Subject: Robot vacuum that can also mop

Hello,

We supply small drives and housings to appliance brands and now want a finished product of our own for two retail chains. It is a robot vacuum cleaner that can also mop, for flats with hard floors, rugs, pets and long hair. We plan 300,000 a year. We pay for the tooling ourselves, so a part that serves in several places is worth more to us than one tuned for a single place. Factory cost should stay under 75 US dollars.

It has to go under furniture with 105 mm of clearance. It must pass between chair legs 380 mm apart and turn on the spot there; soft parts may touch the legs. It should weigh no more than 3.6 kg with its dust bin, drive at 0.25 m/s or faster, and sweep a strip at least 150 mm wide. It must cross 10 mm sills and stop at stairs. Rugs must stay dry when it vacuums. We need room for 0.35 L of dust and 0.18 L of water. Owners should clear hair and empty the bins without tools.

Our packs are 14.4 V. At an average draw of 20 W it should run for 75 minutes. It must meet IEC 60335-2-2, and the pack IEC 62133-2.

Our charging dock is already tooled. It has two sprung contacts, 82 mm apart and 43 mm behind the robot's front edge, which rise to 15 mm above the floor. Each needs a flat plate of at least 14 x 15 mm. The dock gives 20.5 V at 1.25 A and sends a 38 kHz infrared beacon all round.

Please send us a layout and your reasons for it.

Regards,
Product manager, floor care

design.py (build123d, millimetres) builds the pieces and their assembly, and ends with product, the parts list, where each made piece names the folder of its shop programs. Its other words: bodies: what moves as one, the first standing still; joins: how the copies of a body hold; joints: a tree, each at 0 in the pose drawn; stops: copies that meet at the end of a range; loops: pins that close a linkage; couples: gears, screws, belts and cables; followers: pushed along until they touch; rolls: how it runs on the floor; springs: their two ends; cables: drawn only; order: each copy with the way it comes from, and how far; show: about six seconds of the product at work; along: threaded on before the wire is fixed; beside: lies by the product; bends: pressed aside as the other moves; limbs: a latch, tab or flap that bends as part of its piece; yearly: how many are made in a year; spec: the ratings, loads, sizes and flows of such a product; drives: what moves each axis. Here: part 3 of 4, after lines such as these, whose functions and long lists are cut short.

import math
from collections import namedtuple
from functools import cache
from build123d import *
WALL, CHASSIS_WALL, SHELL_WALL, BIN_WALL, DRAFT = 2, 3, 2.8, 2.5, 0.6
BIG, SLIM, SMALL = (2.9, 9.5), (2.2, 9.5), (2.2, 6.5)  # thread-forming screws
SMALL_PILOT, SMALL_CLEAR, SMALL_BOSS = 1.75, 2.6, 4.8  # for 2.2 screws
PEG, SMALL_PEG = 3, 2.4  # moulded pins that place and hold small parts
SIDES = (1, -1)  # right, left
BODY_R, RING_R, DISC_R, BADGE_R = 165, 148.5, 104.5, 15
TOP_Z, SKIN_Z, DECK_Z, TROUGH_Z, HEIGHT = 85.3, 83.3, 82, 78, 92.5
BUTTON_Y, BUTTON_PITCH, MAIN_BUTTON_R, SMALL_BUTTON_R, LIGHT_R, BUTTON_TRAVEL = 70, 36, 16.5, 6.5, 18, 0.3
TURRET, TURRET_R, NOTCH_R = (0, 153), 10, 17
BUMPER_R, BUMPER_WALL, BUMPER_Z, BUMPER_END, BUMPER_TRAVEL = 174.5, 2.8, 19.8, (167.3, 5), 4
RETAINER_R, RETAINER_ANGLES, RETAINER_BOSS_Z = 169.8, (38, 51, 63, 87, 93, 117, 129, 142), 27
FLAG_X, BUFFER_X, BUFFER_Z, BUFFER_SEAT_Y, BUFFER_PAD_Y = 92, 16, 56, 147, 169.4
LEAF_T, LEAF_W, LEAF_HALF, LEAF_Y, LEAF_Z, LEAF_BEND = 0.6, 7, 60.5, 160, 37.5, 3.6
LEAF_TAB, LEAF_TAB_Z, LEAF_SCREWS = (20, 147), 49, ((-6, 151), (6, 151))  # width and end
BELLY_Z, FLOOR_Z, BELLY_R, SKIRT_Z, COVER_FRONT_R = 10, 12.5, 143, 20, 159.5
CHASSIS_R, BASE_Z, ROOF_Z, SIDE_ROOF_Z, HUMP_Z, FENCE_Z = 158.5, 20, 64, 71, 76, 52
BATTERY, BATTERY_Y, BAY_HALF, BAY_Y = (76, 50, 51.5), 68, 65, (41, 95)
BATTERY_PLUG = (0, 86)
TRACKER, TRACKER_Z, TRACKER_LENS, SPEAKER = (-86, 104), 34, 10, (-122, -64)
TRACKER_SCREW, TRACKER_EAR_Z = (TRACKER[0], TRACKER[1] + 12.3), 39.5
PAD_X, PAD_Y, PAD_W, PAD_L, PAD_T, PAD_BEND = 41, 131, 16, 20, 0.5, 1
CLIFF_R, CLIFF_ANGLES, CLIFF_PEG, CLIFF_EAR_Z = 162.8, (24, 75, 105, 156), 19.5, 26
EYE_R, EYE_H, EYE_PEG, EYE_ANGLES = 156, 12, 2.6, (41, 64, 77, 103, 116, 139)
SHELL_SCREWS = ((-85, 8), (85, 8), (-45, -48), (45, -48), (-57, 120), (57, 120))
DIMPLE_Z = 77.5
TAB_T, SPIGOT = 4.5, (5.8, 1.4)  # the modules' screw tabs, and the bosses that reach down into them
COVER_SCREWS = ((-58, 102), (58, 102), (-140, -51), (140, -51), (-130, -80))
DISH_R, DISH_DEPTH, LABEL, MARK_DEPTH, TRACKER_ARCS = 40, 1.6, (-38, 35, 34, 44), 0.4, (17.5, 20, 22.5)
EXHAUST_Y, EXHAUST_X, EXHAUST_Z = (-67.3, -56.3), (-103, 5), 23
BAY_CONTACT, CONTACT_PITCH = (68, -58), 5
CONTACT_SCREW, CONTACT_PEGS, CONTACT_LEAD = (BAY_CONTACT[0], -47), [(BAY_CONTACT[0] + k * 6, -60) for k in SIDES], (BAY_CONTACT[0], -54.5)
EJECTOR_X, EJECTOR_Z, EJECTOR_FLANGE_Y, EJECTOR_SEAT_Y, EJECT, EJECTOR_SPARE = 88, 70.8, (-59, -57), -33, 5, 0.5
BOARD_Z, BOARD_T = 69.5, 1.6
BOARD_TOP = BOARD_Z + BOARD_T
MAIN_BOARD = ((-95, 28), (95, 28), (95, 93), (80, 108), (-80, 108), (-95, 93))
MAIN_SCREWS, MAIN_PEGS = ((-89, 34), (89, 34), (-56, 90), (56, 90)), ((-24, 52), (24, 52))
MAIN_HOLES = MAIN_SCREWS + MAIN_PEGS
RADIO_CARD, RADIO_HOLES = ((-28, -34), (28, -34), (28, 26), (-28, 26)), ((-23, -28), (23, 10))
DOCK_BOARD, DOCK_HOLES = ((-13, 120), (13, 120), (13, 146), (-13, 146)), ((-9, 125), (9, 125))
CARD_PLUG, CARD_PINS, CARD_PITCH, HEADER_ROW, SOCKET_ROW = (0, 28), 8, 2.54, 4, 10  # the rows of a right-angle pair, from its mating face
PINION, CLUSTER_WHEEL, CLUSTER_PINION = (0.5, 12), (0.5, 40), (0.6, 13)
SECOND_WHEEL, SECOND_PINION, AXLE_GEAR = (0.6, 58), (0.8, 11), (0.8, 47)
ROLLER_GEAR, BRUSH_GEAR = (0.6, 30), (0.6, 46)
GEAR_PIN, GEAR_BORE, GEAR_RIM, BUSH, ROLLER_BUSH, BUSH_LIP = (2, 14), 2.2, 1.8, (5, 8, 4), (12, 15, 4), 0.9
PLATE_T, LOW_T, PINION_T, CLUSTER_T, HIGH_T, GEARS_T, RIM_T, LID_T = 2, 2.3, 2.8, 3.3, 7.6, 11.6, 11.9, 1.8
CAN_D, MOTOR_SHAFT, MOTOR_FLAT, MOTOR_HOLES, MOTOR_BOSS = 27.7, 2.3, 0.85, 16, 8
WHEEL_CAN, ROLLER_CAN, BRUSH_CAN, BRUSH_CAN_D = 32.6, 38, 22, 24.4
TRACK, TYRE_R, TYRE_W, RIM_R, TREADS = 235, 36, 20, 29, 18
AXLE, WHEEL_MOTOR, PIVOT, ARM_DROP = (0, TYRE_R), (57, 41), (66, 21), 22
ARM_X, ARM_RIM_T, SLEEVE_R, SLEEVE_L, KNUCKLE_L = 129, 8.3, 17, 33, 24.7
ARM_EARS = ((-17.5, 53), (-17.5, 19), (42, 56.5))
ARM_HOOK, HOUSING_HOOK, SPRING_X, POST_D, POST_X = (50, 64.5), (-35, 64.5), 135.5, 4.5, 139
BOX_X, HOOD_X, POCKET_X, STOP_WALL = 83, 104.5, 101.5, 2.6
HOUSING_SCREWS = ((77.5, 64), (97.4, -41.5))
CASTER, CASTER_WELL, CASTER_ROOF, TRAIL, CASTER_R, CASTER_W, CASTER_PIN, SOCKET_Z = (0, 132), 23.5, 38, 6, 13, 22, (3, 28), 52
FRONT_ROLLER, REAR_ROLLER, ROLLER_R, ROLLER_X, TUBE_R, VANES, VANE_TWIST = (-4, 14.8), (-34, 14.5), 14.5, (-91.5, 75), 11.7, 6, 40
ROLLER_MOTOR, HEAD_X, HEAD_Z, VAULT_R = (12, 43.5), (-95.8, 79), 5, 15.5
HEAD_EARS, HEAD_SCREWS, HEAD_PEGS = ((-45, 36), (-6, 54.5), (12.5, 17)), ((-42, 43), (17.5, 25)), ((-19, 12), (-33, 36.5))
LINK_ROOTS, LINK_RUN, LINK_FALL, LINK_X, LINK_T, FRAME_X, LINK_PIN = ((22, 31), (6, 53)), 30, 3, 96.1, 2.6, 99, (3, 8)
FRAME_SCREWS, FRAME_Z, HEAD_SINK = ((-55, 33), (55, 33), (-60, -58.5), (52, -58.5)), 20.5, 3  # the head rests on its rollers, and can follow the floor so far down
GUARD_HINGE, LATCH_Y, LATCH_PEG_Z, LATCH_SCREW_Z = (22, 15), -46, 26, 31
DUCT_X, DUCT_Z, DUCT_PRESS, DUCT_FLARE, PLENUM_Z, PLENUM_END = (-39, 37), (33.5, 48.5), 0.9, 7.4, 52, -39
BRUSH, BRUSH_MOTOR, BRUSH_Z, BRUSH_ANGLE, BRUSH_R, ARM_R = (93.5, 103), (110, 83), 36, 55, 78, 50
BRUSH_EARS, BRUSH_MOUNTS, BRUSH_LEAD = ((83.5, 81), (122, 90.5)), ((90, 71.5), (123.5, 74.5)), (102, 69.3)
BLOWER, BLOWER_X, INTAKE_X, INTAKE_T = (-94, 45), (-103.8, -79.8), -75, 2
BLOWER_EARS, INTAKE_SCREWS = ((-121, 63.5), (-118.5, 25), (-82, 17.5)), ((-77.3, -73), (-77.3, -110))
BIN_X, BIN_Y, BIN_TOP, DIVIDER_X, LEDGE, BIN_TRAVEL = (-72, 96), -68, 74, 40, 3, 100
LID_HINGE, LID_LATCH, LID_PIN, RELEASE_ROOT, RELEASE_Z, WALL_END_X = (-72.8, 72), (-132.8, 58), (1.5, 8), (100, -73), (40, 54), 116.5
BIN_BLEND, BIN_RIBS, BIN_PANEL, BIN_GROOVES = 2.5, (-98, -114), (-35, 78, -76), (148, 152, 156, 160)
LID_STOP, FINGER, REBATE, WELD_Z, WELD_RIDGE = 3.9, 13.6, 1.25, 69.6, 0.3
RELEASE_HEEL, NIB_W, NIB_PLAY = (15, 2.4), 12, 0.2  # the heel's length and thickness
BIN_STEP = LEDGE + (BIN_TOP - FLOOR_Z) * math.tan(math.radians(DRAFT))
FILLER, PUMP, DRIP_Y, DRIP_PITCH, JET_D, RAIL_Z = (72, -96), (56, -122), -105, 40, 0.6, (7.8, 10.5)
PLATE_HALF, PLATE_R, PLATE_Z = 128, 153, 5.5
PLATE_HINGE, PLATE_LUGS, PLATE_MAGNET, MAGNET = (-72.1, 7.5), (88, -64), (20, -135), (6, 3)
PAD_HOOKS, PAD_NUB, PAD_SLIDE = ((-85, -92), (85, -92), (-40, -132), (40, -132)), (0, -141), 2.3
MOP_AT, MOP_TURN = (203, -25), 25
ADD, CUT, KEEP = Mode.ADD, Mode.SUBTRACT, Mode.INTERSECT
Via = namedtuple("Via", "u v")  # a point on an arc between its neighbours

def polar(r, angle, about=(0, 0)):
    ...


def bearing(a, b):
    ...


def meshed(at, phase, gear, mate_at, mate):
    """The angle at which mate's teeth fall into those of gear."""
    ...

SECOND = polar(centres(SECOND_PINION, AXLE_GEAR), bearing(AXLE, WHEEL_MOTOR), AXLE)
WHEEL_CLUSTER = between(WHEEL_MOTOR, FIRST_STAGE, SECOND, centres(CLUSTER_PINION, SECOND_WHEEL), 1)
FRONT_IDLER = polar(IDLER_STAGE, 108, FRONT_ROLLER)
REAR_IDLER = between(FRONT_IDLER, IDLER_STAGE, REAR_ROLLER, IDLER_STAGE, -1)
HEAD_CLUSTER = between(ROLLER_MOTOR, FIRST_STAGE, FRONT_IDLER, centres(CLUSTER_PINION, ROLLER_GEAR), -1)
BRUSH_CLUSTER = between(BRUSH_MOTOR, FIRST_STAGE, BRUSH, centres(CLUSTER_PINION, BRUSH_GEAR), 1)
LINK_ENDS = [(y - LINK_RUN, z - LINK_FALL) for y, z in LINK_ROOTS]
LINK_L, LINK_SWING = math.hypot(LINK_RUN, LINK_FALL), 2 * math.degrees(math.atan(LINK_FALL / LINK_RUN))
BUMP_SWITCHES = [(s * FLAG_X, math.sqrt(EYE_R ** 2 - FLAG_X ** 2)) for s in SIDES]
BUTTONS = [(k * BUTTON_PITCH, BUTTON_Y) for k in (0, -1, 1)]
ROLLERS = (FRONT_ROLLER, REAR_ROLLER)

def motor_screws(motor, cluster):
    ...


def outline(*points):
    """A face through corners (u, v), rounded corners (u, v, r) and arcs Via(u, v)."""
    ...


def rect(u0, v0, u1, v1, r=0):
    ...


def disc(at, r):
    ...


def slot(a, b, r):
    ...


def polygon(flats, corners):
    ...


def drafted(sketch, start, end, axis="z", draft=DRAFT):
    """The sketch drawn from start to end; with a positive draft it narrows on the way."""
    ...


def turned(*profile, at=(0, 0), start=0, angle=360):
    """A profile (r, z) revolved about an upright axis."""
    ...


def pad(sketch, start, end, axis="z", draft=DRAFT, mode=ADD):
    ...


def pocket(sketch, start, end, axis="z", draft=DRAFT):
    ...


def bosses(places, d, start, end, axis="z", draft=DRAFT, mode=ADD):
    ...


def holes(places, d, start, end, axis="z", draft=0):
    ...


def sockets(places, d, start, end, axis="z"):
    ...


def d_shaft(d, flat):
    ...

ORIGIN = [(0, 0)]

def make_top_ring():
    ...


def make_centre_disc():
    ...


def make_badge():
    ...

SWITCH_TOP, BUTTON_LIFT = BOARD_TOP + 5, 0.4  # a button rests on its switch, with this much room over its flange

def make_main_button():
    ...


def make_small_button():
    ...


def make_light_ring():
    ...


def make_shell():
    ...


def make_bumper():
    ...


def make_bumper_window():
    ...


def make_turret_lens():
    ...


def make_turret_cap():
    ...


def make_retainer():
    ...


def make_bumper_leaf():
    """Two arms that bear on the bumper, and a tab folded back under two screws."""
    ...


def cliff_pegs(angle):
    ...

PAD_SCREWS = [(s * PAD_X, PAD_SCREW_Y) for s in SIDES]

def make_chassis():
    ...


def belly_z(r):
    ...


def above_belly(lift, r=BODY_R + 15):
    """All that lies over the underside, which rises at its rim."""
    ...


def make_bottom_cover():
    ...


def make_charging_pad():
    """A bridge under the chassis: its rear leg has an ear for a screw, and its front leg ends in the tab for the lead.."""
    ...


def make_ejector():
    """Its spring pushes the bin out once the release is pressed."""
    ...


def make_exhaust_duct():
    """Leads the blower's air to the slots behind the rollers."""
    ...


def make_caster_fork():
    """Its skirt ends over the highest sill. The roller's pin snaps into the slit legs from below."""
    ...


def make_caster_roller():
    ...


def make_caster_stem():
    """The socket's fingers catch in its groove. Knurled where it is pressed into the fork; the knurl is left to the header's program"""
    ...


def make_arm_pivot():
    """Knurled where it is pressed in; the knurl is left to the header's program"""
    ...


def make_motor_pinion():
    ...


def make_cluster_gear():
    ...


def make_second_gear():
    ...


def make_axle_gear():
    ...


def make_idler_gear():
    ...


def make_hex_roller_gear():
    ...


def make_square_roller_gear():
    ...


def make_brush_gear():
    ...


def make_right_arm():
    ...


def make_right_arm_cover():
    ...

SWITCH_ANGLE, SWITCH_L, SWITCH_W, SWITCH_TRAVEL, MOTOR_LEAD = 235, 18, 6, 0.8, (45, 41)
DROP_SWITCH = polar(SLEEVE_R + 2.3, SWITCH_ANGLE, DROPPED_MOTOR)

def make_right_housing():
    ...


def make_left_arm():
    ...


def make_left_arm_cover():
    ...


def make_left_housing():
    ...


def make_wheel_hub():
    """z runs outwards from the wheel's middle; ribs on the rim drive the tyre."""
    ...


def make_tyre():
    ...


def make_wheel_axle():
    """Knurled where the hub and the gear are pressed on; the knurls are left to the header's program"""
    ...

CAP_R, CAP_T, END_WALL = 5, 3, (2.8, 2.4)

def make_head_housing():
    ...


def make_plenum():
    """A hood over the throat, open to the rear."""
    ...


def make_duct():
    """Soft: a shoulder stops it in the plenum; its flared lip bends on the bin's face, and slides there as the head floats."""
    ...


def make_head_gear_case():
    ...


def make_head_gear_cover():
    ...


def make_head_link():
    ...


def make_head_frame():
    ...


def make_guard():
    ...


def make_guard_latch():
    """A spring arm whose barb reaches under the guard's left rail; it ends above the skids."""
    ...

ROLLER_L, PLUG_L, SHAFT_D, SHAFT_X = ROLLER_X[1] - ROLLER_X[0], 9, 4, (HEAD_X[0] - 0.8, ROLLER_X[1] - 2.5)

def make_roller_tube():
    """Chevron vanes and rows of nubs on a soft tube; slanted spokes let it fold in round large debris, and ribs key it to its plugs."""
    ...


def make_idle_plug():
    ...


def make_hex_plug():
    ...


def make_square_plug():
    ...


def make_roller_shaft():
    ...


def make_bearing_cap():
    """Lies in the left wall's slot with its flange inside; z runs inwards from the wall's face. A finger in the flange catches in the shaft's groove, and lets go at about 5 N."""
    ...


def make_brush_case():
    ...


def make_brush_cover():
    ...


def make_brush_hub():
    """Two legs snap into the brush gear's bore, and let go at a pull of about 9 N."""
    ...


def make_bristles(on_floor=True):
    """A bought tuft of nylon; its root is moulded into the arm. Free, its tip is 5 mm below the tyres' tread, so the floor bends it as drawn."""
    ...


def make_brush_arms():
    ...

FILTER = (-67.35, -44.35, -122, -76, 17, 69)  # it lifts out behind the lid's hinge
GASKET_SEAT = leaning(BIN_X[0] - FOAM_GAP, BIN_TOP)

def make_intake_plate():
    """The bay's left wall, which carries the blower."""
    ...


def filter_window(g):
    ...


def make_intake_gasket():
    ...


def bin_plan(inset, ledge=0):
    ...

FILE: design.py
@cache
def bin_body(inset):
    """The tub's outside, or with an inset its inside; the floor steps in over the bottom cover's ledges."""
    plan = bin_plan(inset)
    upper = drafted(plan if inset else plan.fillet_2d(BIN_BLEND, [v for v in plan.vertices() if v.Y < BIN_Y - 1]), BIN_TOP, FLOOR_Z + inset)
    return upper.fuse(drafted(bin_plan(inset, LEDGE), BIN_TOP, BELLY_Z + inset)) & above_belly(inset)


def bin_mouth():
    return rect(DUCT_X[0], DUCT_Z[0], DUCT_X[1], DUCT_Z[1] + LINK_FALL, 3)


BIN_CONTACT, CONTACT_FLANGE = (BAY_CONTACT[0], ROOF_Z - 2.5), (1.5, 1.3)  # as (x, z); the flange's width and depth


def contact_window(g):
    x, z = BIN_CONTACT
    return rect(x - 7.5 - g, z - 2.5 - g, x + 7.5 + g, z + 2.5 + g, 1)


def lid_plan():
    """Behind its hinge the lid lies in a rebate of the walls and on the divider, where the suction holds it down."""
    return bin_plan(REBATE + 0.25) & rect(BIN_X[0], -170, DIVIDER_X - 0.25, LID_HINGE[0] - 4)


def top_plan(inset):
    """The rebate in which a bin's top is welded."""
    return bin_plan(REBATE + inset) & rect(DIVIDER_X + inset, -170, 170, 0)


def latch_windows():
    """A fingertip presses the latch through the first, and lifts the lid by its lip in the second."""
    y, z = LID_LATCH
    return rect(y - FINGER / 2, z - FINGER, y + FINGER / 2, z + 0.2, 0.3), rect(y - FINGER / 2, z + 4, y + FINGER / 2, BIN_TOP)


def tub():
    """What both bins share: dust room, filter seat, mouth, divider, the contacts' window and the boss of the release."""
    add(bin_body(0))
    add(bin_body(BIN_WALL), mode=CUT)
    inside, seat = bin_body(WALL / 2), BIN_TOP - WALL
    rib = lambda x0, y0, x1, y1, top: add(drafted(rect(x0, y0, x1, y1), BELLY_Z, top) & inside)
    rib(DIVIDER_X - 1.8, -170, DIVIDER_X + 2.4, BIN_Y, seat)
    rib(BIN_X[0], FILTER[2] - 2.6, FILTER[1] + 2, FILTER[2], FILTER[5])
    for y0, y1 in ((FILTER[2] - 1.3, FILTER[2] + 3), (FILTER[3] - 3, BIN_Y)):
        rib(FILTER[1] - 0.6, y0, FILTER[1] + 2, y1, FILTER[5])
    rib(FILTER[0] + 11, FILTER[2] - 1, FILTER[0] + 13, BIN_Y, FILTER[4])
    rib(FILTER[0] + 10.7, FILTER[3], FILTER[0] + 13.3, BIN_Y, FILTER[5])
    # rebates for the lid and the top; a bevel on the front wall stops the open lid
    y, z = LID_HINGE
    pocket(bin_plan(REBATE) & rect(BIN_X[0], -170, DIVIDER_X + 1, y - 3), BIN_TOP, seat, draft=0)
    pocket(top_plan(0), BIN_TOP, WELD_Z)
    pocket(outline((y + WALL, z - 0.8), (y + LID_STOP, BIN_TOP), (y + WALL, BIN_TOP)), BIN_X[0] + BIN_WALL, DIVIDER_X + 0.1, "x", draft=0)
    pocket(outline((y - WALL - 0.2, BIN_TOP), (y - WALL - 0.2, z), Via(y, z - WALL - 0.2), (y + WALL + 0.2, z), (y + WALL + 0.2, BIN_TOP)), DIVIDER_X - 2, DIVIDER_X + 0.1, "x", draft=0)
    for a, b in ((BIN_X[0], BIN_X[0] + BIN_STEP), (BIN_X[1] - BIN_STEP, BIN_X[1])):
        pocket(outline((BIN_Y, FLOOR_Z), (BIN_Y, FLOOR_Z + 1.8), (BIN_Y - 4.6, FLOOR_Z)), a, b, "x", draft=0)  # lead-in for the ledges
    pocket(outline((BIN_X[0] - 1, BIN_Y - 5), (BIN_X[0] + 2, BIN_Y + 1), (BIN_X[0] - 1, BIN_Y + 1)), BIN_TOP, BELLY_Z, draft=-DRAFT)  # lead-in for the intake's gasket
    pad(slot(RELEASE_ROOT, (BIN_X[1] + 1.2, RELEASE_ROOT[1]), 2.5), BIN_TOP, RELEASE_Z[1])
    holes([RELEASE_ROOT], SMALL_PILOT, RELEASE_Z[1], BIN_TOP)
    for y in BIN_RIBS:  # on the end wall, behind the release
        pad(rect(BIN_X[1] - 1, y - 1.2, BIN_X[1] + 1.6, y + 1.2), BIN_TOP, SKIRT_Z + 1)
    for plan, depth in ((bin_mouth(), 3.2), (contact_window(0), 3.2), (contact_window(CONTACT_FLANGE[0]), CONTACT_FLANGE[1])):
        pocket(plan, BIN_Y + 1, BIN_Y - depth, "y", draft=0)
    for window in (filter_window(0), *latch_windows()):
        pocket(window, BIN_X[0] - 1, BIN_X[0] + 3.1, "x", draft=0)
    sockets([LID_HINGE], LID_PIN[0], BIN_X[0] - 1, BIN_X[0] + 2.7, "x")


@cache
def make_dust_bin():
    """Its floor has a sunk panel with two bars, and grooves on the slope.."""
    x0, x1, y = BIN_PANEL
    with BuildPart() as body:
        tub()
        pocket(rect(x0, -170, x1, y, 4) & disc((0, 0), BELLY_R - 5), BELLY_Z, BELLY_Z + MARK_DEPTH, draft=0)
        for at in (y - 5, y - 10):
            pad(slot((x0 + 4, at), (x1 - 4, at), 0.8), BELLY_Z + MARK_DEPTH, BELLY_Z, draft=0)
        add([turned((r - 0.6, BELLY_Z), (r + 0.6, BELLY_Z), *[(r + k, belly_z(r + k) + MARK_DEPTH) for k in (0.5, -0.5)], start=283, angle=16) for r in BIN_GROOVES], mode=CUT)
    return body.part


DRIPS = [((k - 1.5) * DRIP_PITCH, DRIP_Y) for k in range(4)]


def rail_plan(r):
    """From the pump's outlet to the middle of the row of jets."""
    return slot(PUMP, (0, PUMP[1]), r) + slot((0, PUMP[1]), (0, DRIP_Y), r) + slot(DRIPS[0], DRIPS[-1], r)


@cache
def make_mop_bin():
    with BuildPart() as body:
        tub()
        # hinge lugs and magnet for the pad plate, the pump's outlet and the drip rail's recess
        y, z = PLATE_HINGE
        for x in PLATE_LUGS:
            pad(outline((y - WALL, BELLY_Z), (y - WALL, z), Via(y, z - WALL), (y + WALL, z), (y + WALL, BELLY_Z)), x - 2, x + 2, "x", draft=0)
            holes([PLATE_HINGE], LID_PIN[0] + 0.2, x - 2, x + 2, "x")
        bosses([PLATE_MAGNET], MAGNET[0] + 3.6, FLOOR_Z, FLOOR_Z + 2.5)
        holes([PLATE_MAGNET], MAGNET[0] + 0.2, BELLY_Z, BELLY_Z + MAGNET[1] + 0.1, draft=DRAFT)
        bosses([PUMP], 8, FLOOR_Z, BELLY_Z + 6)
        holes([PUMP], 4.6, BELLY_Z, BELLY_Z + 6)
        pocket(rail_plan(3.65), BELLY_Z, RAIL_Z[1], draft=0)
    return body.part


@cache
def make_drip_rail():
    """A closed channel under the mop bin. Each pump stroke fills it, and its four equal jets share the water."""
    (low, top), tip = RAIL_Z, PLATE_Z - CARD_T
    with BuildPart() as rail:
        pad(rail_plan(3.5), top, low, draft=0)
        bosses(DRIPS, 3.6, low, tip, draft=2)
        pocket(rail_plan(1.6), top, low + 1.2, draft=0)
        holes(DRIPS, 1.5, low + 1.2, tip + 1.2, draft=DRAFT)
        holes(DRIPS, JET_D, tip, low)
    return rail.part


@cache
def make_bin_lid():
    """Over dust room and filter."""
    (y, z), x0, x1 = LID_HINGE, BIN_X[0] + BIN_WALL + 0.2, DIVIDER_X - 0.25
    (at, barb), under = LID_LATCH, BIN_TOP - WALL
    with BuildPart() as lid:
        pad(lid_plan() + rect(x0, y - 5, x1, y) + rect(BIN_X[0] - 0.1, at - FINGER / 2 + 0.4, x0, at + FINGER / 2 - 0.4), under, BIN_TOP, draft=0)
        bosses([LID_HINGE], 2 * WALL, x0, x1, "x", draft=0)
        holes([LID_HINGE], LID_PIN[0] + 0.2, x0, x0 + 5.8, "x")
        holes([LID_HINGE], LID_PIN[0] + 2 * WELD_RIDGE, x1, x1 - 4.3, "x")  # this pin sinks with the top as it is welded
        pad(rect(FILTER[0] + 11, FILTER[2] + 4, FILTER[0] + 12.6, FILTER[3] - 4), under, FILTER[5], draft=0)
        pad(rect(x0, at - FINGER / 2 - 1, x0 + 1.7, at + FINGER / 2 + 1), under, barb - FINGER - 0.6)  # it also covers both windows
        pad(outline((x0 + 0.5, barb), (x0 - 1.2, barb), (x0 - 1.2, barb - 7), (x0 + 0.5, barb - 12)), at - 5, at + 5, "y", draft=0)
        pocket(slot((-25, -148), (-5, -148), 4), BIN_TOP, BIN_TOP - 0.8, draft=0)
    return lid.part


def tank_top():
    """A plate whose rim stands in the tub's rebate, with a lug for the lid's pin. The ridge under the rim is the ultrasonic weld's energy director, drawn before it melts"""
    rim, (y, z) = WELD_Z + WELD_RIDGE, LID_HINGE
    pad(top_plan(0.15), BIN_TOP, rim)
    pocket(top_plan(1.6) - rect(DIVIDER_X, y - 2.2, DIVIDER_X + 5.4, 0), rim, BIN_TOP - WALL)
    pad(top_plan(0.35) - top_plan(1.05), rim, WELD_Z, draft=35)
    sockets([LID_HINGE], LID_PIN[0], DIVIDER_X, DIVIDER_X + LID_PIN[1] / 2, "x")


@cache
def make_bin_top():
    with BuildPart() as top:
        tank_top()
    return top.part


def cap_plan(g, finger=0):
    return disc((0, 0), 12 + g) + slot((0, 0), (0, -15 - finger), 5 + g)


@cache
def make_tank_top():
    with BuildPart() as top:
        tank_top()
        pad(Pos(*FILLER) * cap_plan(2, 9), BIN_TOP - WALL, BIN_TOP - 4)
        pocket(Pos(*FILLER) * cap_plan(0.2, 9), BIN_TOP, BIN_TOP - WALL, draft=0)
        holes([FILLER], 16, BIN_TOP, BIN_TOP - 4)
    return top.part


@cache
def make_fill_cap():
    """A bung with a vent and a tab to lift it by."""
    with BuildPart() as cap:
        pad(cap_plan(0) - disc((0, 0), 6), 0, -1.2, draft=0)
        add(turned((0.65, 0), (12, 0), (12, -WALL), (8.2, -WALL), (8.2, -6), (7.5, -7), (6.4, -7), (6.3, -WALL), (0.65, -WALL)))
    return cap.part


RELEASE_BARB_Y = -107.95


@cache
def make_bin_release():
    """A spring arm on the bin's side: the barb catches the shell, the button closes the outer wall, and a heel on the bin's wall keeps the root from turning."""
    (x, y), mid, barb = RELEASE_ROOT, sum(RELEASE_Z) / 2, RELEASE_BARB_Y
    wall, (long, thick) = BIN_X[1] - (BIN_TOP - mid) * math.tan(math.radians(DRAFT)), RELEASE_HEEL
    heel = Via((x - 0.6 + wall + thick) / 2, y - 5.4), (wall + thick, y - 6), (wall + thick, y - long, 1), (wall, y - long)
    arm = outline((wall, y + 3.8), (x + 3.8, y + 3.8, 2), (x + 3.8, y - 3.8), (x + 2, y - 7), (104.6, barb + 6), (107, barb + 0.6), (107, barb), (104.9, barb), (106.6, -124.5), (104, -126.5), (102.1, barb + 6), (x - 0.6, y - 6), *heel)
    button = (disc((0, 0), BODY_R) - disc((0, 0), BODY_R - 2.6)) & rect(BIN_X[1] + 4.6, -170, WALL_END_X - 0.6, -100)
    with BuildPart() as release:
        for z in RELEASE_Z:
            pad(arm, mid, z)
        for z in (SKIRT_Z + 1, BIN_TOP - 0.2):
            pad(button, mid, z)
        holes([RELEASE_ROOT], 4.8, RELEASE_Z[0], RELEASE_Z[1] - WALL, draft=DRAFT)
        holes([RELEASE_ROOT], SMALL_CLEAR, *RELEASE_Z)
    return release.part


def plate_plan(inset):
    y, r = BIN_Y - 2 - inset, PLATE_R - inset
    corner = (PLATE_HALF - inset, -math.sqrt(r * r - (PLATE_HALF - inset) ** 2))
    return outline((-corner[0], y, 4), (-corner[0], corner[1], 12), Via(0, -r), (*corner, 12), (corner[0], y, 4))


PAD_THICK, BINDING_T, CARD_T = 5, 3.5, 1


def at_hooks(plan):
    return [Pos(*at) * plan for at in PAD_HOOKS]


@cache
def make_pad_plate():
    """Hinged at its straight edge. The pad's card slides forwards under four hooks, and drops behind a nub until its tab is lifted."""
    top, (y, z), card = PLATE_Z + WALL, PLATE_HINGE, PLATE_Z - CARD_T - 0.1
    with BuildPart() as plate:
        pad(plate_plan(0), top, PLATE_Z)
        pad(plate_plan(0) - plate_plan(1.6) - rect(-170, y - 4, 170, 0), top, BELLY_Z - 0.3, draft=0)
        pad(rect(8 - PLATE_HALF, BIN_Y - 3.9, PLATE_HALF - 8, BIN_Y - 2.3), PLATE_Z, PLATE_Z - 3)
        # knuckles beside the bin's lugs, and ways for their pins
        for s, x in zip(SIDES, PLATE_LUGS):
            bosses([PLATE_HINGE], 2 * WALL - 0.1, x - s * 2.3, x - s * 8.3, "x", draft=0)
            pocket(rect(x - 2.3, y - 2.4, x + 2.3, BIN_Y), PLATE_Z - 3, BELLY_Z, draft=0)
            sockets([PLATE_HINGE], LID_PIN[0], x, x + s * (2 - LID_PIN[1]), "x")
            holes([PLATE_HINGE], LID_PIN[0] + 0.4, x, s * PLATE_HALF, "x")
        # holes for the drip rail's jets, the magnet's seat and the pad's hooks
        holes(DRIPS, 5, PLATE_Z, top)
        bosses([PLATE_MAGNET], MAGNET[0] + 3, top, BELLY_Z)
        holes([PLATE_MAGNET], MAGNET[0] + 0.2, BELLY_Z, BELLY_Z - MAGNET[1] - 0.1, draft=DRAFT)
        add(at_hooks(drafted(outline((1, PLATE_Z), (-1, PLATE_Z), (-1, card), (-2.4, card), (-3, card - 0.6), (-3, card - 1.4), (1, card - 1.4)), -2.5, 2.5, "x", draft=0)))
        add(at_hooks(drafted(rect(-2.5, -3.3, 2.5, -1), PLATE_Z, top, draft=0)), mode=CUT)
        pad(Pos(*PAD_NUB) * rect(-4, -1.5, 4, 1.5), PLATE_Z, PLATE_Z - 0.7, draft=0)
    return plate.part

@cache
def make_pad_card():
    """The pad's backing, with its pull tab."""
    with BuildPart() as card:
        pad(plate_plan(3) + rect(-22, -PLATE_R - 3, 22, -140, 4), 0, CARD_T, draft=0)
        add(at_hooks(drafted(rect(-2.8, -1.1, 2.8, 1.3 + PAD_SLIDE), 0, CARD_T, draft=0)), mode=CUT)
        pocket(Pos(*PAD_NUB) * rect(-4.6, -2, 4.6, 1.7), 0, CARD_T, draft=0)
        holes(DRIPS, 9, 0, CARD_T)
    return card.part


def cloth_plan():
    return outline((-118, -77, 1), (-118, -86.2, 8), Via(0, 7 - PLATE_R), (118, -86.2, 8), (118, -77, 1))


@cache
def make_mop_pad():
    """In the robot its face stands half a millimetre under the tyres' tread, so that the floor presses it."""
    with BuildPart() as cloth:
        pad(cloth_plan(), 0, PAD_THICK, draft=0)
    return cloth.part


@cache
def make_pad_binding():
    """The border sewn round the pad's edge."""
    with BuildPart() as tape:
        pad(plate_plan(2) - cloth_plan(), 0, BINDING_T, draft=0)
    return tape.part


# ---------------------------------------------------------------- boards

def bare_board(corners, mounts, blades=()):
    with BuildPart() as board:
        pad(outline(*corners), 0, BOARD_T, draft=0)
        holes(mounts, 2.7, 0, BOARD_T)
        if blades:
            holes(blades, 1.7, 0, BOARD_T)
    return board.part


@cache
def make_main_board():
    return bare_board(MAIN_BOARD, MAIN_HOLES, [(BATTERY_PLUG[0] + (k - 1.5) * 3.96, BATTERY_PLUG[1]) for k in range(4)])


@cache
def make_radio_card():
    return bare_board(RADIO_CARD, RADIO_HOLES)


@cache
def make_dock_board():
    return bare_board(DOCK_BOARD, DOCK_HOLES)


# ---------------------------------------------------------------- bought parts

@cache
def screw(d, length, head=None):
    """A pan head with a cross recess, on a pointed shank."""
    r, h, tip = (head or 1.9 * d) / 2, 0.83 * d, 0.12 * d if head else 0.8 * d
    with BuildPart() as part:
        add(turned((0, -length), (0.38 * d if head else 0.1 * d, -length), (d / 2, tip - length), (d / 2, 0), (r, 0), (r, 0.5 * h), (0.65 * r, h), (0, h)))
        pocket(rect(-0.5 * r, -0.1 * d, 0.5 * r, 0.1 * d) + rect(-0.1 * d, -0.5 * r, 0.1 * d, 0.5 * r), h, 0.45 * h, draft=0)
    return part.part


@cache
def keeper_screw():
    """Its flange is wider than the eye of the spring that it keeps on its post."""
    with BuildPart() as part:
        add(screw(*SMALL))
        bosses(ORIGIN, 6.5, 0, 0.6, draft=0)
    return part.part


@cache
def dowel(d, length):
    """A pin or a disc; a pin's knurl is drawn plain"""
    with BuildPart() as pin:
        Cylinder(d / 2, length, align=(Align.CENTER, Align.CENTER, Align.MIN))
        chamfer(pin.edges().filter_by(GeomType.CIRCLE), d / 10)
    return pin.part


@cache
def sleeve(bore, outside, length):
    """A bush, or the room that a coil spring takes."""
    with BuildPart() as tube:
        pad(disc((0, 0), outside / 2) - disc((0, 0), bore / 2), 0, length, draft=0)
    return tube.part


MOTOR_TAPS = [(0, s * MOTOR_HOLES / 2) for s in SIDES]


@cache
def motor_can(d, length, encoder=False):
    """Its face is z = 0, with the shaft upwards."""
    with BuildPart() as can:
        add(turned((0, -length), (d / 2, -length, 0.8), (d / 2, 0, 0.8), (MOTOR_BOSS / 2, 0), (MOTOR_BOSS / 2, PLATE_T, 0.4), (0, PLATE_T)))
        if encoder:
            bosses(ORIGIN, 22, -length, -length - 1.6, draft=0)
            bosses(ORIGIN, 16, -length - 1.6, -length - 7, draft=0)
        else:
            bosses(ORIGIN, 9, -length, -length - 2.5, draft=0)
            bosses([(s * 9, 0) for s in SIDES], 2, -length, -length - 2.5, draft=0)
        holes(ORIGIN, MOTOR_SHAFT + 0.06, PLATE_T, -length)
        holes(ORIGIN, 12.4, -5, 2 - length)
        holes(MOTOR_TAPS, 2.5, 0, -4.2)
    return can.part


@cache
def motor_rotor(length):
    with BuildPart() as rotor:
        bosses(ORIGIN, MOTOR_SHAFT, 0.2 - length, PINION_T, draft=0)
        pad(d_shaft(MOTOR_SHAFT, MOTOR_FLAT), PINION_T, HIGH_T + 0.3, draft=0)
        bosses(ORIGIN, 12, -5.1, 2.1 - length, draft=0)
    return rotor.part


def scroll(g):
    """About the impeller, as (y, z): the spiral ends in an outlet that points down."""
    out, at = EXHAUST_Z - BLOWER[1], lambda r, a: polar(r - g, a)
    return outline((19 + g, out - g), (19 + g, -19.2 + g), Via(*at(27, 270)), at(27.6, 225), Via(*at(28.5, 180)), at(29.4, 135), Via(*at(30.4, 90)), at(31.6, 45), Via(*at(32.3, 22)), (33 - g, 0), (33 - g, out - g))


@cache
def blower_case():
    """z runs towards the inlet from the motor, which is at negative z."""
    deep = BLOWER_X[0] - BLOWER_X[1]
    ears = [(y - BLOWER[0], z - BLOWER[1]) for y, z in BLOWER_EARS]
    with BuildPart() as case:
        pad(scroll(0), 0, deep, draft=0)
        for at in ears:
            pad(slot(at, polar(26, bearing((0, 0), at)), 3), 0, -WALL, draft=0)
        pocket(scroll(1.5), -1.5, deep + 1.5, draft=0)
        holes(ORIGIN, 30, 0, -1.5)
        holes(ears, SMALL_CLEAR, 0, -WALL)
        add(turned((0, deep), (8, deep), (8, deep - 1.5), (17, deep - 1.5), (17, deep - 3), (12, deep - 3), (12, deep - 16, 1.5), (0, deep - 16)))
        holes(ORIGIN, 3.06, deep + 2, deep - 14)
        holes(ORIGIN, 14.4, deep - 4, deep - 12)
    return case.part


@cache
def blower_impeller():
    deep = BLOWER_X[0] - BLOWER_X[1]
    with BuildPart() as impeller:
        add(turned((0, deep - 13.8), (1.5, deep - 13.8), (1.5, deep - 11.9), (7, deep - 11.9), (7, deep - 4.1), (1.5, deep - 4.1), (1.5, deep + 2.5), (23.5, deep + 2.5), (23.5, deep + 4), (8, deep + 4), (3, -10), (0, -10)))
        for k in range(11):
            a = k * 360 / 11
            pad(outline(polar(10, a), Via(*polar(17, a + 22)), polar(23.3, a + 36), polar(23.3, a + 39), Via(*polar(17, a + 26)), polar(10, a + 6)), deep + 4, -4.5, draft=0)
        pad(disc((0, 0), 23.5) - disc((0, 0), 15), -4.5, -3, draft=0)
    return impeller.part


@cache
def battery():
    w, d, h = BATTERY
    y = BATTERY_PLUG[1] - BATTERY_Y
    with BuildPart() as pack:
        pad(rect(-w / 2, -d / 2, w / 2, d / 2, 3), 0, h, draft=0)
        pocket(rect(-9, y - 3, 9, y + 3), h, h - 5.4, draft=0)
    return pack.part


@cache
def block(w, d, h):
    """The body of a small bought part, standing on z = 0."""
    with BuildPart() as body:
        Box(w, d, h, align=(Align.CENTER, Align.CENTER, Align.MIN))
    return body.part


@cache
def cliff_sensor():
    """Looks down through two lenses; x points outwards."""
    pegs, ear = [(0, k * CLIFF_PEG) for k in SIDES], CLIFF_EAR_Z - BASE_Z
    with BuildPart() as sensor:
        pad(slot((0, -12), (0, 12), 3.9), 0.2, 16, draft=0)
        pad(slot(*pegs, 2.6), ear, ear + WALL, draft=0)
        holes(pegs, SMALL_CLEAR + 0.2, ear, ear + WALL)
        for k in SIDES:
            pocket(slot((0, k * 4), (0, k * 11), 2.6), 0.2, 1, draft=0)
    return sensor.part


@cache
def proximity_sensor():
    """An emitter and a receiver that look along x."""
    with BuildPart() as sensor:
        pad(rect(-4, -6.5, 4, 6.5, 1), 0, EYE_H, draft=0)
        bosses([(k * 3.2, 7.5) for k in SIDES], 5, 4, 6.5, "x", draft=0)
        pocket(polygon(EYE_PEG - 0.06, 4), 0, 3.5, draft=0)
    return sensor.part


@cache
def bump_switch():
    with BuildPart() as switch:
        pad(rect(-5.5, -4, 5.5, 9.2), 0, EYE_H, draft=0)
        pocket(rect(-2.5, 4.4, 2.5, 10), EYE_H, 3.5, draft=0)
        pocket(polygon(EYE_PEG - 0.06, 4), 0, 3.3, draft=0)
    return switch.part


@cache
def drop_switch():
    """The motor's sleeve presses its plunger in, along x, at the end of the wheel's drop."""
    with BuildPart() as switch:
        pad(rect(-2.2, -SWITCH_W / 2, 2.2, SWITCH_W / 2), 0, SWITCH_L, draft=0)
        holes(ORIGIN, SMALL_PILOT, 0, 5.5)
        holes([(0, SWITCH_L - 3)], 2.1, 2.2, -1.4, "x")
    return switch.part


@cache
def floor_tracker():
    at, ear = (0, TRACKER_SCREW[1] - TRACKER[1]), TRACKER_EAR_Z - TRACKER_Z - CHASSIS_WALL
    with BuildPart() as tracker:
        pad(rect(-11, -9, 11, 9, 2), 0, 9, draft=0)
        bosses(ORIGIN, TRACKER_LENS, 0, -5, draft=0)
        pad(slot((0, 0), at, 2.6), ear, ear + WALL, draft=0)
        holes([at], SMALL_CLEAR, ear, ear + WALL)
    return tracker.part


@cache
def speaker():
    with BuildPart() as unit:
        add(turned((0, 5), (14, 5), (14, 0), (12.5, 0), (5, 2), Via(2.6, 1.3), (0, 1)))
    return unit.part


@cache
def tactile_body():
    with BuildPart() as body:
        pad(rect(-3, -3, 3, 3), 0, 3.5, draft=0)
        holes(ORIGIN, 3.1, 3.5, 1.5 - BUTTON_TRAVEL)
    return body.part


@cache
def bay_contacts():
    """Three spring pins: pump, the bin's code and ground. They are drawn pressed in, as a bin's contact plate holds them."""
    x, y = BAY_CONTACT
    with BuildPart() as contacts:
        pad(rect(x - 8.8, y - 7, x + 8.8, y + 7, 1), ROOF_Z, ROOF_Z - 5, draft=0)
        pad(slot(BAY_CONTACT, CONTACT_SCREW, 3), ROOF_Z, ROOF_Z - WALL, draft=0)
        bosses([(x + k * CONTACT_PITCH, BIN_CONTACT[1]) for k in (-1, 0, 1)], 2, y - 7, BIN_Y, "y", draft=0)
        holes(CONTACT_PEGS, SMALL_PEG + 0.2, ROOF_Z, ROOF_Z - 3.4)
        holes([CONTACT_SCREW], SMALL_CLEAR, ROOF_Z, ROOF_Z - WALL)
    return contacts.part


@cache
def contact_plate():
    """Glued by its flange."""
    with BuildPart() as contacts:
        pad(contact_window(CONTACT_FLANGE[0] - 0.1), BIN_Y, BIN_Y - CONTACT_FLANGE[1], "y", draft=0)
        pad(contact_window(-0.1), BIN_Y, BIN_Y - 4, "y", draft=0)
    return contacts.part


def card_pins(width, start, end, mode):
    pins = [Pos((k - (CARD_PINS - 1) / 2) * CARD_PITCH, CARD_PITCH / 2) * polygon(width, 4) for k in range(CARD_PINS)]
    add([drafted(pin, start, end, "y", draft=0) for pin in pins], mode=mode)


@cache
def card_header():
    """Its mating face is y = 0, and its pins point to the rear."""
    with BuildPart() as header:
        pad(rect(-CARD_PINS * CARD_PITCH / 2, 0, CARD_PINS * CARD_PITCH / 2, HEADER_ROW), 0, CARD_PITCH, draft=0)
        card_pins(0.64, 0, -6, ADD)
    return header.part


@cache
def card_socket():
    with BuildPart() as strip:
        pad(rect(-CARD_PINS * CARD_PITCH / 2, -SOCKET_ROW, CARD_PINS * CARD_PITCH / 2, 0), 0, CARD_PITCH, draft=0)
        card_pins(0.7, 0, -6.5, CUT)
    return strip.part


@cache
def pump():
    """Stands on its outlet; the inlet is the short pipe beside it."""
    with BuildPart() as unit:
        pad(rect(-6, -6, 6, 14, 3), 0, 14, draft=0)
        bosses([(0, 4)], 12, 14, 36, draft=0)
        bosses(ORIGIN, 4.5, 0, RAIL_Z[1] - BELLY_Z - 6, draft=0)
        bosses([(0, 9)], 4.5, 0, -3, draft=0)
        holes([(0, 0), (0, 9)], 2, -6, 5)
        holes([(0, 4)], 2, 0, 9, "y")
    return unit.part


@cache
def air_filter():
    """Pleated paper in a tapered frame, which wedges it against its seal, with a tab to lift it by."""
    x0, x1, y0, y1, z0, z1 = FILTER
    folds = [(x0 + 1 + (x1 - x0 - 6) * (k % 2), y0 + 1 + k * (y1 - y0 - 2) / 14) for k in range(15)]
    with BuildPart() as cassette:
        pad(rect(y0, z0, y1, z1) - rect(y0 + WALL, z0 + WALL, y1 - WALL, z1 - WALL), x0, x1, "x", draft=0)
        pad(rect(y0, z0, y1, z1) - filter_window(0), x0, x0 + 1.6, "x", draft=0)
        pad(outline(*folds, *[(x + 4, y) for x, y in folds[::-1]]), z0 + 1, z1 - 1, draft=0)
        pad(rect(x0, y0 - 1, x1, y1 + 1), z1, z0, mode=KEEP)
        pad(outline((x1 - 6, z1), (x1 - 4.4, z1), (x1 - 4.4, z1 + 1.6), (x1 - 1, z1 + 1.6), (x1 - 1, z1 + 2.6), (x1 - 6, z1 + 2.6)), y0 + 12, y1 - 12, "y", draft=0)
    return cassette.part


@cache
def turret_receiver():
    """Its flange lies under the lens. The lead comes up through the shell, and is plugged into the socket underneath before the bumper is lowered."""
    with BuildPart() as receiver:
        pad(rect(-2.8, -2.1, 2.8, 2.1), SKIN_Z - 0.3, TROUGH_Z + 0.6, draft=0)
        bosses(ORIGIN, 2 * TURRET_R - 5.3, SKIN_Z - 0.3, TOP_Z - 0.8, draft=0)
        bosses(ORIGIN, 2 * TURRET_R - 3.7, TOP_Z - 0.8, TOP_Z, draft=0)
        bosses(ORIGIN, 6, TOP_Z, HEIGHT - 3.6, draft=0)
    return receiver.part


# ---------------------------------------------------------------- places

UP, DOWN = Location(), Rot(X=180)
HEAD_CASE = Plane.YZ.offset(HEAD_X[1]).location
BRUSH_CASE = Plane((0, 0, BRUSH_Z), x_dir=(0, 1, 0), z_dir=(0, 0, -1)).location
MOP = Pos(*MOP_AT, BIN_TOP) * Rot(Z=MOP_TURN) * Rot(Y=180)


def across(x, at, way=1, phase=0):
    """At (y, z), with the piece's z along +x or -x."""
    return Plane.YZ.offset(x).location * Pos(*at) * Rot(Z=phase) * (UP if way > 0 else DOWN)


def in_arm(s, at, t=0, phase=0):
    return across(s * (ARM_X + t), at, s, phase)


def at_switch(s):
    return across(s * (BOX_X + 1.8), DROP_SWITCH, s, SWITCH_ANGLE + 180)


def in_head(at, t=0, phase=0):
    return HEAD_CASE * Pos(*at, t) * Rot(Z=phase)


def in_brush(at, t=0, phase=0):
    return BRUSH_CASE * Pos(*at, t) * Rot(Z=phase)


def forwards(x, y, z):
    return Pos(x, y, z) * Rot(X=-90)


SECOND_PHASE = meshed(AXLE, 0, AXLE_GEAR, SECOND, SECOND_PINION)
WHEEL_CLUSTER_PHASE = meshed(SECOND, SECOND_PHASE, SECOND_WHEEL, WHEEL_CLUSTER, CLUSTER_PINION)
WHEEL_MOTOR_PHASE = meshed(WHEEL_CLUSTER, WHEEL_CLUSTER_PHASE, CLUSTER_WHEEL, WHEEL_MOTOR, PINION)
FRONT_IDLER_PHASE = meshed(FRONT_ROLLER, 0, ROLLER_GEAR, FRONT_IDLER, ROLLER_GEAR)
REAR_IDLER_PHASE = meshed(FRONT_IDLER, FRONT_IDLER_PHASE, ROLLER_GEAR, REAR_IDLER, ROLLER_GEAR)
REAR_PHASE = meshed(REAR_IDLER, REAR_IDLER_PHASE, ROLLER_GEAR, REAR_ROLLER, ROLLER_GEAR)
HEAD_CLUSTER_PHASE = meshed(FRONT_IDLER, FRONT_IDLER_PHASE, ROLLER_GEAR, HEAD_CLUSTER, CLUSTER_PINION)
ROLLER_MOTOR_PHASE = meshed(HEAD_CLUSTER, HEAD_CLUSTER_PHASE, CLUSTER_WHEEL, ROLLER_MOTOR, PINION)
BRUSH_PHASE = 90 - BRUSH_ANGLE
BRUSH_CLUSTER_PHASE = meshed(BRUSH, BRUSH_PHASE, BRUSH_GEAR, BRUSH_CLUSTER, CLUSTER_PINION)
BRUSH_MOTOR_PHASE = meshed(BRUSH_CLUSTER, BRUSH_CLUSTER_PHASE, CLUSTER_WHEEL, BRUSH_MOTOR, PINION)

LINKS = [(s, root, end) for s in SIDES for root, end in zip(LINK_ROOTS, LINK_ENDS)]
LINK_PIN_X = FRAME_X + 2.5 - LINK_PIN[1]
ARM_SPRING_WIRE = 0.8
ARM_SPRING_Y = (HOUSING_HOOK[0] - (POST_D + ARM_SPRING_WIRE) / 2, ARM_HOOK[0] + (POST_D + ARM_SPRING_WIRE) / 2)  # the hooks' wire, behind the posts
ARM_SPRING = {"wire": ARM_SPRING_WIRE, "outer": 6.5, "active_coils": 58, "free_length": 60, "fitted_length": round(ARM_SPRING_Y[1] - ARM_SPRING_Y[0], 2), "ends": "hooks"}
BUFFER_SPRING = {"wire": 0.45, "outer": 5.6, "active_coils": 14, "free_length": 26.5, "fitted_length": round(BUFFER_PAD_Y - BUFFER_SEAT_Y, 2), "ends": "closed"}
EJECTOR_SPRING = {"wire": 0.9, "outer": 7.4, "active_coils": 17, "free_length": 44, "fitted_length": EJECTOR_SEAT_Y - EJECTOR_FLANGE_Y[1], "ends": "closed"}  # 28 to 21 N
BATTERY_PLUG_SIZE = (17.6, 5.6, BOARD_Z - FLOOR_Z - BATTERY[2] + 4.9)
MOTOR_SCREW = (2.5, 5, 5)
BRUSH_HUB = Pos(*BRUSH[::-1]) * Rot(Z=BRUSH_ANGLE)
ROLLER_MID = sum(ROLLER_X) / 2


def make_arm_spring():
    """The room of its coils, with a hook at each end."""
    wire, r, length = ARM_SPRING["wire"], ARM_SPRING["outer"] / 2, ARM_SPRING["fitted_length"]
    eye = r - wire / 2
    with BuildPart() as spring:
        pad(disc((0, 0), r) - disc((0, 0), r - wire), 2 * eye - wire / 2, length - 2 * eye + wire / 2, draft=0)
        for z in (eye, length - eye):
            pad((disc((0, z), r) - disc((0, z), r - wire)) & rect(-r, 0, r, length), -wire / 2, wire / 2, "y", draft=0)
        for z0, z1 in ((eye, 3 * eye), (length - 3 * eye, length - eye)):  # the legs from the hooks to the coils
            pad(rect(r - wire, z0, r - 0.1, z1), -wire / 2, wire / 2, "y", draft=0)
    return spring.part


def coils(spring):
    """The room that they take."""
    return sleeve(spring["outer"] - 2 * spring["wire"], spring["outer"], spring["fitted_length"])


def make_buffer_spring():
    return coils(BUFFER_SPRING)


def make_ejector_spring():
    return coils(EJECTOR_SPRING)


if __name__ == "__main__":
    assembly = Compound(children=[
        UP * make_chassis(),  # Chassis-1
        UP * make_shell(),  # Shell-1
        UP * make_top_ring(),  # Top ring-1
        UP * make_centre_disc(),  # Centre disc-1
        Pos(0, 0, TOP_Z - 1) * make_badge(),  # Badge-1
        Pos(*BUTTONS[0]) * make_light_ring(),  # Light ring-1
        Pos(*BUTTONS[0]) * make_main_button(),  # Main button-1
        *[Pos(*at) * make_small_button() for at in BUTTONS[1:]],  # Small button
        *[Pos(*at, DIMPLE_Z + WALL) * screw(*BIG) for at in SHELL_SCREWS],  # Shell screw
        UP * make_bottom_cover(),  # Bottom cover-1
        UP * make_exhaust_duct(),  # Exhaust duct-1
        *[Pos(*at, BASE_Z - WALL) * DOWN * screw(*BIG) for at in COVER_SCREWS],  # Cover screw

        UP * make_bumper(),  # Bumper-1
        UP * make_bumper_window(),  # Bumper window-1
        Pos(*TURRET) * make_turret_lens(),  # Turret lens-1
        Pos(*TURRET) * make_turret_cap(),  # Turret cap-1
        Pos(*TURRET) * turret_receiver(),  # Turret receiver-1
        UP * make_retainer(),  # Retainer-1
        *[Pos(*polar(RETAINER_R, a), BUMPER_Z - 1.3) * DOWN * screw(*SMALL) for a in RETAINER_ANGLES],  # Retainer screw
        UP * make_bumper_leaf(),  # Bumper leaf spring-1
        *[Pos(*at, LEAF_TAB_Z + LEAF_T) * screw(*SMALL) for at in LEAF_SCREWS],  # Leaf screw
        *[forwards(s * BUFFER_X, BUFFER_SEAT_Y, BUFFER_Z) * make_buffer_spring() for s in SIDES],  # Buffer spring

        Pos(0, 0, BOARD_Z) * make_main_board(),  # Main board-1
        Pos(0, 0, BOARD_Z) * make_radio_card(),  # Radio card-1
        Pos(0, 0, BOARD_Z) * make_dock_board(),  # Dock sensor board-1
        *[Pos(*at, BOARD_TOP) * screw(*SMALL) for at in MAIN_SCREWS + RADIO_HOLES + DOCK_HOLES],  # Board screw
        Pos(*CARD_PLUG, BOARD_TOP) * card_header(),  # Card connector-1
        Pos(*CARD_PLUG, BOARD_TOP) * card_socket(),  # Card socket-1
        Pos(*BATTERY_PLUG, BOARD_Z) * DOWN * block(*BATTERY_PLUG_SIZE),  # Battery connector-1
        *[Pos(*at, BOARD_TOP) * tactile_body() for at in BUTTONS],  # Button switch
        *[Pos(*at, SWITCH_TOP - 3.5) * dowel(3, 3.5) for at in BUTTONS],  # Switch plunger
        Pos(0, BATTERY_Y, FLOOR_Z) * battery(),  # Battery-1
        *[Pos(s * PAD_X, PAD_Y, FLOOR_Z) * make_charging_pad() for s in SIDES],  # Charging pad
        *[Pos(*at, BASE_Z - PAD_T) * DOWN * screw(*SMALL) for at in PAD_SCREWS],  # Pad screw
        *[Rot(Z=a) * Pos(CLIFF_R, 0, BASE_Z) * cliff_sensor() for a in CLIFF_ANGLES],  # Cliff sensor
        *[Rot(Z=a) * Pos(EYE_R, 0, FENCE_Z) * proximity_sensor() for a in EYE_ANGLES],  # Proximity sensor
        *[Pos(*at, FENCE_Z) * bump_switch() for at in BUMP_SWITCHES],  # Bump switch
        Pos(*TRACKER, TRACKER_Z + CHASSIS_WALL) * floor_tracker(),  # Floor tracker-1
        *[Pos(*cliff_pegs(a)[1], CLIFF_EAR_Z + WALL) * screw(*SMALL) for a in CLIFF_ANGLES],  # Sensor screw
        Pos(*TRACKER_SCREW, TRACKER_EAR_Z + WALL) * screw(*SMALL),  # Sensor screw-5
        Pos(*SPEAKER, BASE_Z + CHASSIS_WALL) * speaker(),  # Speaker-1
        UP * bay_contacts(),  # Bay contacts-1
        Pos(*CONTACT_SCREW, ROOF_Z - WALL) * DOWN * screw(*SMALL),  # Contact screw-1
        UP * make_ejector(),  # Ejector-1
        forwards(EJECTOR_X, EJECTOR_FLANGE_Y[1], EJECTOR_Z) * make_ejector_spring(),  # Ejector spring-1

        UP * make_right_housing(),  # Right wheel housing-1
        UP * make_left_housing(),  # Left wheel housing-1
        across(ARM_X, (0, 0)) * make_right_arm(),  # Right wheel arm-1
        across(-ARM_X, (0, 0)) * make_left_arm(),  # Left wheel arm-1
        across(ARM_X, (0, 0)) * make_right_arm_cover(),  # Right arm cover-1
        across(-ARM_X, (0, 0)) * make_left_arm_cover(),  # Left arm cover-1
        *[in_arm(s, at, ARM_RIM_T + LID_T) * screw(*SMALL) for s in SIDES for at in ARM_EARS],  # Arm screw
        *[in_arm(s, PIVOT, PLATE_T + 0.1) * make_arm_pivot() for s in SIDES],  # Arm pivot
        *[forwards(s * SPRING_X, ARM_SPRING_Y[0], ARM_HOOK[1]) * Rot(Z=90) * make_arm_spring() for s in SIDES],  # Arm spring
        *[across(s * POST_X, at, s) * keeper_screw() for s in SIDES for at in (HOUSING_HOOK, ARM_HOOK)],  # Keeper screw
        *[at_switch(s) * drop_switch() for s in SIDES],  # Drop switch
        *[at_switch(s) * Pos(SWITCH_TRAVEL - 0.9, 0, SWITCH_L - 3) * Rot(Y=90) * dowel(2, 3.5) for s in SIDES],  # Drop plunger
        *[across(s * BOX_X, DROP_SWITCH, -s) * screw(*SMALL) for s in SIDES],  # Switch screw
        *[Pos(s * x, y, ROOF_Z - TAB_T) * DOWN * screw(*BIG) for s in SIDES for x, y in HOUSING_SCREWS],  # Housing screw
        *[in_arm(s, WHEEL_MOTOR, 0, bearing(WHEEL_MOTOR, WHEEL_CLUSTER)) * motor_can(CAN_D, WHEEL_CAN, True) for s in SIDES],  # Wheel motor
        *[in_arm(s, WHEEL_MOTOR, 0, WHEEL_MOTOR_PHASE) * motor_rotor(WHEEL_CAN) for s in SIDES],  # Wheel motor rotor
        *[in_arm(s, at, PLATE_T) * screw(*MOTOR_SCREW) for s in SIDES for at in motor_screws(WHEEL_MOTOR, WHEEL_CLUSTER)],  # Motor screw
        *[in_arm(s, WHEEL_MOTOR, 0, WHEEL_MOTOR_PHASE) * make_motor_pinion() for s in SIDES],  # Motor pinion
        *[in_arm(s, WHEEL_CLUSTER, 0, WHEEL_CLUSTER_PHASE) * make_cluster_gear() for s in SIDES],  # Cluster gear
        *[in_arm(s, SECOND, 0, SECOND_PHASE) * make_second_gear() for s in SIDES],  # Second gear
        *[in_arm(s, AXLE) * make_axle_gear() for s in SIDES],  # Axle gear
        *[in_arm(s, at) * dowel(*GEAR_PIN) for s in SIDES for at in (WHEEL_CLUSTER, SECOND)],  # Gear pin
        *[in_arm(s, AXLE, t) * sleeve(*BUSH) for s in SIDES for t in (PLATE_T - BUSH[2], RIM_T)],  # Bush
        *[in_arm(s, AXLE) * make_wheel_axle() for s in SIDES],  # Wheel axle
        *[across(s * TRACK / 2, AXLE, s) * make_wheel_hub() for s in SIDES],  # Wheel hub
        *[across(s * TRACK / 2, AXLE, s) * make_tyre() for s in SIDES],  # Tyre

        Pos(*CASTER) * make_caster_fork(),  # Caster fork-1
        Pos(*CASTER) * make_caster_stem(),  # Caster stem-1
        across(0, (CASTER[1] - TRAIL, CASTER_R)) * make_caster_roller(),  # Caster roller-1
        across(-CASTER_PIN[1] / 2, (CASTER[1] - TRAIL, CASTER_R)) * dowel(*CASTER_PIN),  # Caster pin-1

        UP * make_head_frame(),  # Head frame-1
        *[Pos(*at, ROOF_Z - TAB_T) * DOWN * screw(*BIG) for at in FRAME_SCREWS],  # Frame screw
        *[across(s * LINK_X, root, s, bearing(root, end)) * Pos(LINK_L / 2, 0) * make_head_link() for s, root, end in LINKS],  # Head link
        *[across(s * LINK_PIN_X, at, s) * dowel(*LINK_PIN) for s, root, end in LINKS for at in (root, end)],  # Link pin
        UP * make_head_housing(),  # Head housing-1
        UP * make_plenum(),  # Plenum-1
        UP * make_duct(),  # Duct-1
        Pos(0, -22, PLENUM_Z) * dowel(15, 3.2),  # Dirt sensor-1
        HEAD_CASE * make_head_gear_case(),  # Head gear case-1
        HEAD_CASE * make_head_gear_cover(),  # Head gear cover-1
        *[in_head(at, RIM_T + LID_T) * screw(*SMALL) for at in HEAD_EARS],  # Head cover screw
        *[in_head(at, (at[1] - HEAD_Z) * math.tan(math.radians(DRAFT)) - END_WALL[1] - 0.02) * DOWN * screw(*SLIM) for at in HEAD_SCREWS],  # Head case screw
        in_head(ROLLER_MOTOR, 0, bearing(ROLLER_MOTOR, HEAD_CLUSTER)) * motor_can(CAN_D, ROLLER_CAN),  # Roller motor-1
        in_head(ROLLER_MOTOR, 0, ROLLER_MOTOR_PHASE) * motor_rotor(ROLLER_CAN),  # Roller motor rotor-1
        *[in_head(at, PLATE_T) * screw(*MOTOR_SCREW) for at in motor_screws(ROLLER_MOTOR, HEAD_CLUSTER)],  # Motor screw
        in_head(ROLLER_MOTOR, 0, ROLLER_MOTOR_PHASE) * make_motor_pinion(),  # Motor pinion-3
        in_head(HEAD_CLUSTER, 0, HEAD_CLUSTER_PHASE) * make_cluster_gear(),  # Cluster gear-3
        in_head(FRONT_IDLER, 0, FRONT_IDLER_PHASE) * make_idler_gear(),  # Front idler gear-1
        in_head(REAR_IDLER, 0, REAR_IDLER_PHASE) * make_idler_gear(),  # Rear idler gear-1
        in_head(FRONT_ROLLER) * make_hex_roller_gear(),  # Hex roller gear-1
        in_head(REAR_ROLLER, 0, REAR_PHASE) * make_square_roller_gear(),  # Square roller gear-1
        *[in_head(at) * dowel(*GEAR_PIN) for at in (HEAD_CLUSTER, FRONT_IDLER, REAR_IDLER)],  # Gear pin
        *[in_head(at, RIM_T) * sleeve(*BUSH) for at in ROLLERS],  # Bush
        *[in_head(at, BUSH_LIP) * sleeve(*ROLLER_BUSH) for at in ROLLERS],  # Roller bush
        across(ROLLER_MID, FRONT_ROLLER, -1) * make_roller_tube(),  # Front roller-1
        across(ROLLER_MID, REAR_ROLLER, 1, REAR_PHASE) * make_roller_tube(),  # Rear roller-1
        across(ROLLER_X[1], FRONT_ROLLER) * make_hex_plug(),  # Hex plug-1
        across(ROLLER_X[1], REAR_ROLLER, 1, REAR_PHASE) * make_square_plug(),  # Square plug-1
        *[across(ROLLER_X[0], at, -1, phase) * make_idle_plug() for at, phase in zip(ROLLERS, (0, REAR_PHASE))],  # Idle plug
        *[across(SHAFT_X[0], at) * make_roller_shaft() for at in ROLLERS],  # Roller shaft
        *[across(HEAD_X[0], at) * make_bearing_cap() for at in ROLLERS],  # Bearing cap
        UP * make_guard(),  # Roller guard-1
        *[across(x, GUARD_HINGE, s) * dowel(*LINK_PIN) for x, s in ((HEAD_X[1] - 6.4, 1), (HEAD_X[0] + 6.8, -1))],  # Guard pin
        UP * make_guard_latch(),  # Guard latch-1
        across(HEAD_X[0] - 1.8, (LATCH_Y, LATCH_SCREW_Z), -1) * screw(*SMALL),  # Latch screw-1

        BRUSH_CASE * make_brush_case(),  # Brush gear case-1
        BRUSH_CASE * make_brush_cover(),  # Brush gear cover-1
        *[in_brush(at, RIM_T + LID_T) * screw(*SMALL) for at in BRUSH_EARS],  # Brush cover screw
        *[in_brush(at, PLATE_T) * screw(*SMALL) for at in BRUSH_MOUNTS],  # Brush case screw
        in_brush(BRUSH_MOTOR, 0, bearing(BRUSH_MOTOR, BRUSH_CLUSTER)) * motor_can(BRUSH_CAN_D, BRUSH_CAN),  # Brush motor-1
        in_brush(BRUSH_MOTOR, 0, BRUSH_MOTOR_PHASE) * motor_rotor(BRUSH_CAN),  # Brush motor rotor-1
        *[in_brush(at, PLATE_T) * screw(*MOTOR_SCREW) for at in motor_screws(BRUSH_MOTOR, BRUSH_CLUSTER)],  # Motor screw
        in_brush(BRUSH_MOTOR, 0, BRUSH_MOTOR_PHASE) * make_motor_pinion(),  # Motor pinion-4
        in_brush(BRUSH_CLUSTER, 0, BRUSH_CLUSTER_PHASE) * make_cluster_gear(),  # Cluster gear-4
        in_brush(BRUSH_CLUSTER) * dowel(*GEAR_PIN),  # Gear pin-8
        in_brush(BRUSH, 0, BRUSH_PHASE) * make_brush_gear(),  # Brush gear-1
        BRUSH_HUB * make_brush_hub(),  # Brush hub-1
        BRUSH_HUB * make_brush_arms(),  # Brush arms-1
        *[BRUSH_HUB * Rot(Z=a) * make_bristles() for a in (0, 120, 240)],  # Bristles

        UP * make_intake_plate(),  # Intake plate-1
        GASKET_SEAT * make_intake_gasket(),  # Intake gasket-1
        *[Pos(*at, DIMPLE_Z + WALL) * screw(*SMALL) for at in INTAKE_SCREWS],  # Intake screw
        across(BLOWER_X[1], BLOWER) * blower_case(),  # Blower-1
        across(BLOWER_X[1], BLOWER) * blower_impeller(),  # Blower impeller-1
        *[across(BLOWER_X[1] - WALL, at, -1) * screw(*SMALL) for at in BLOWER_EARS],  # Blower screw

        UP * make_dust_bin(),  # Dust bin-1
        UP * make_bin_top(),  # Bin top-1

        *[place * make_bin_lid() for place in (UP, MOP)],  # Bin lid
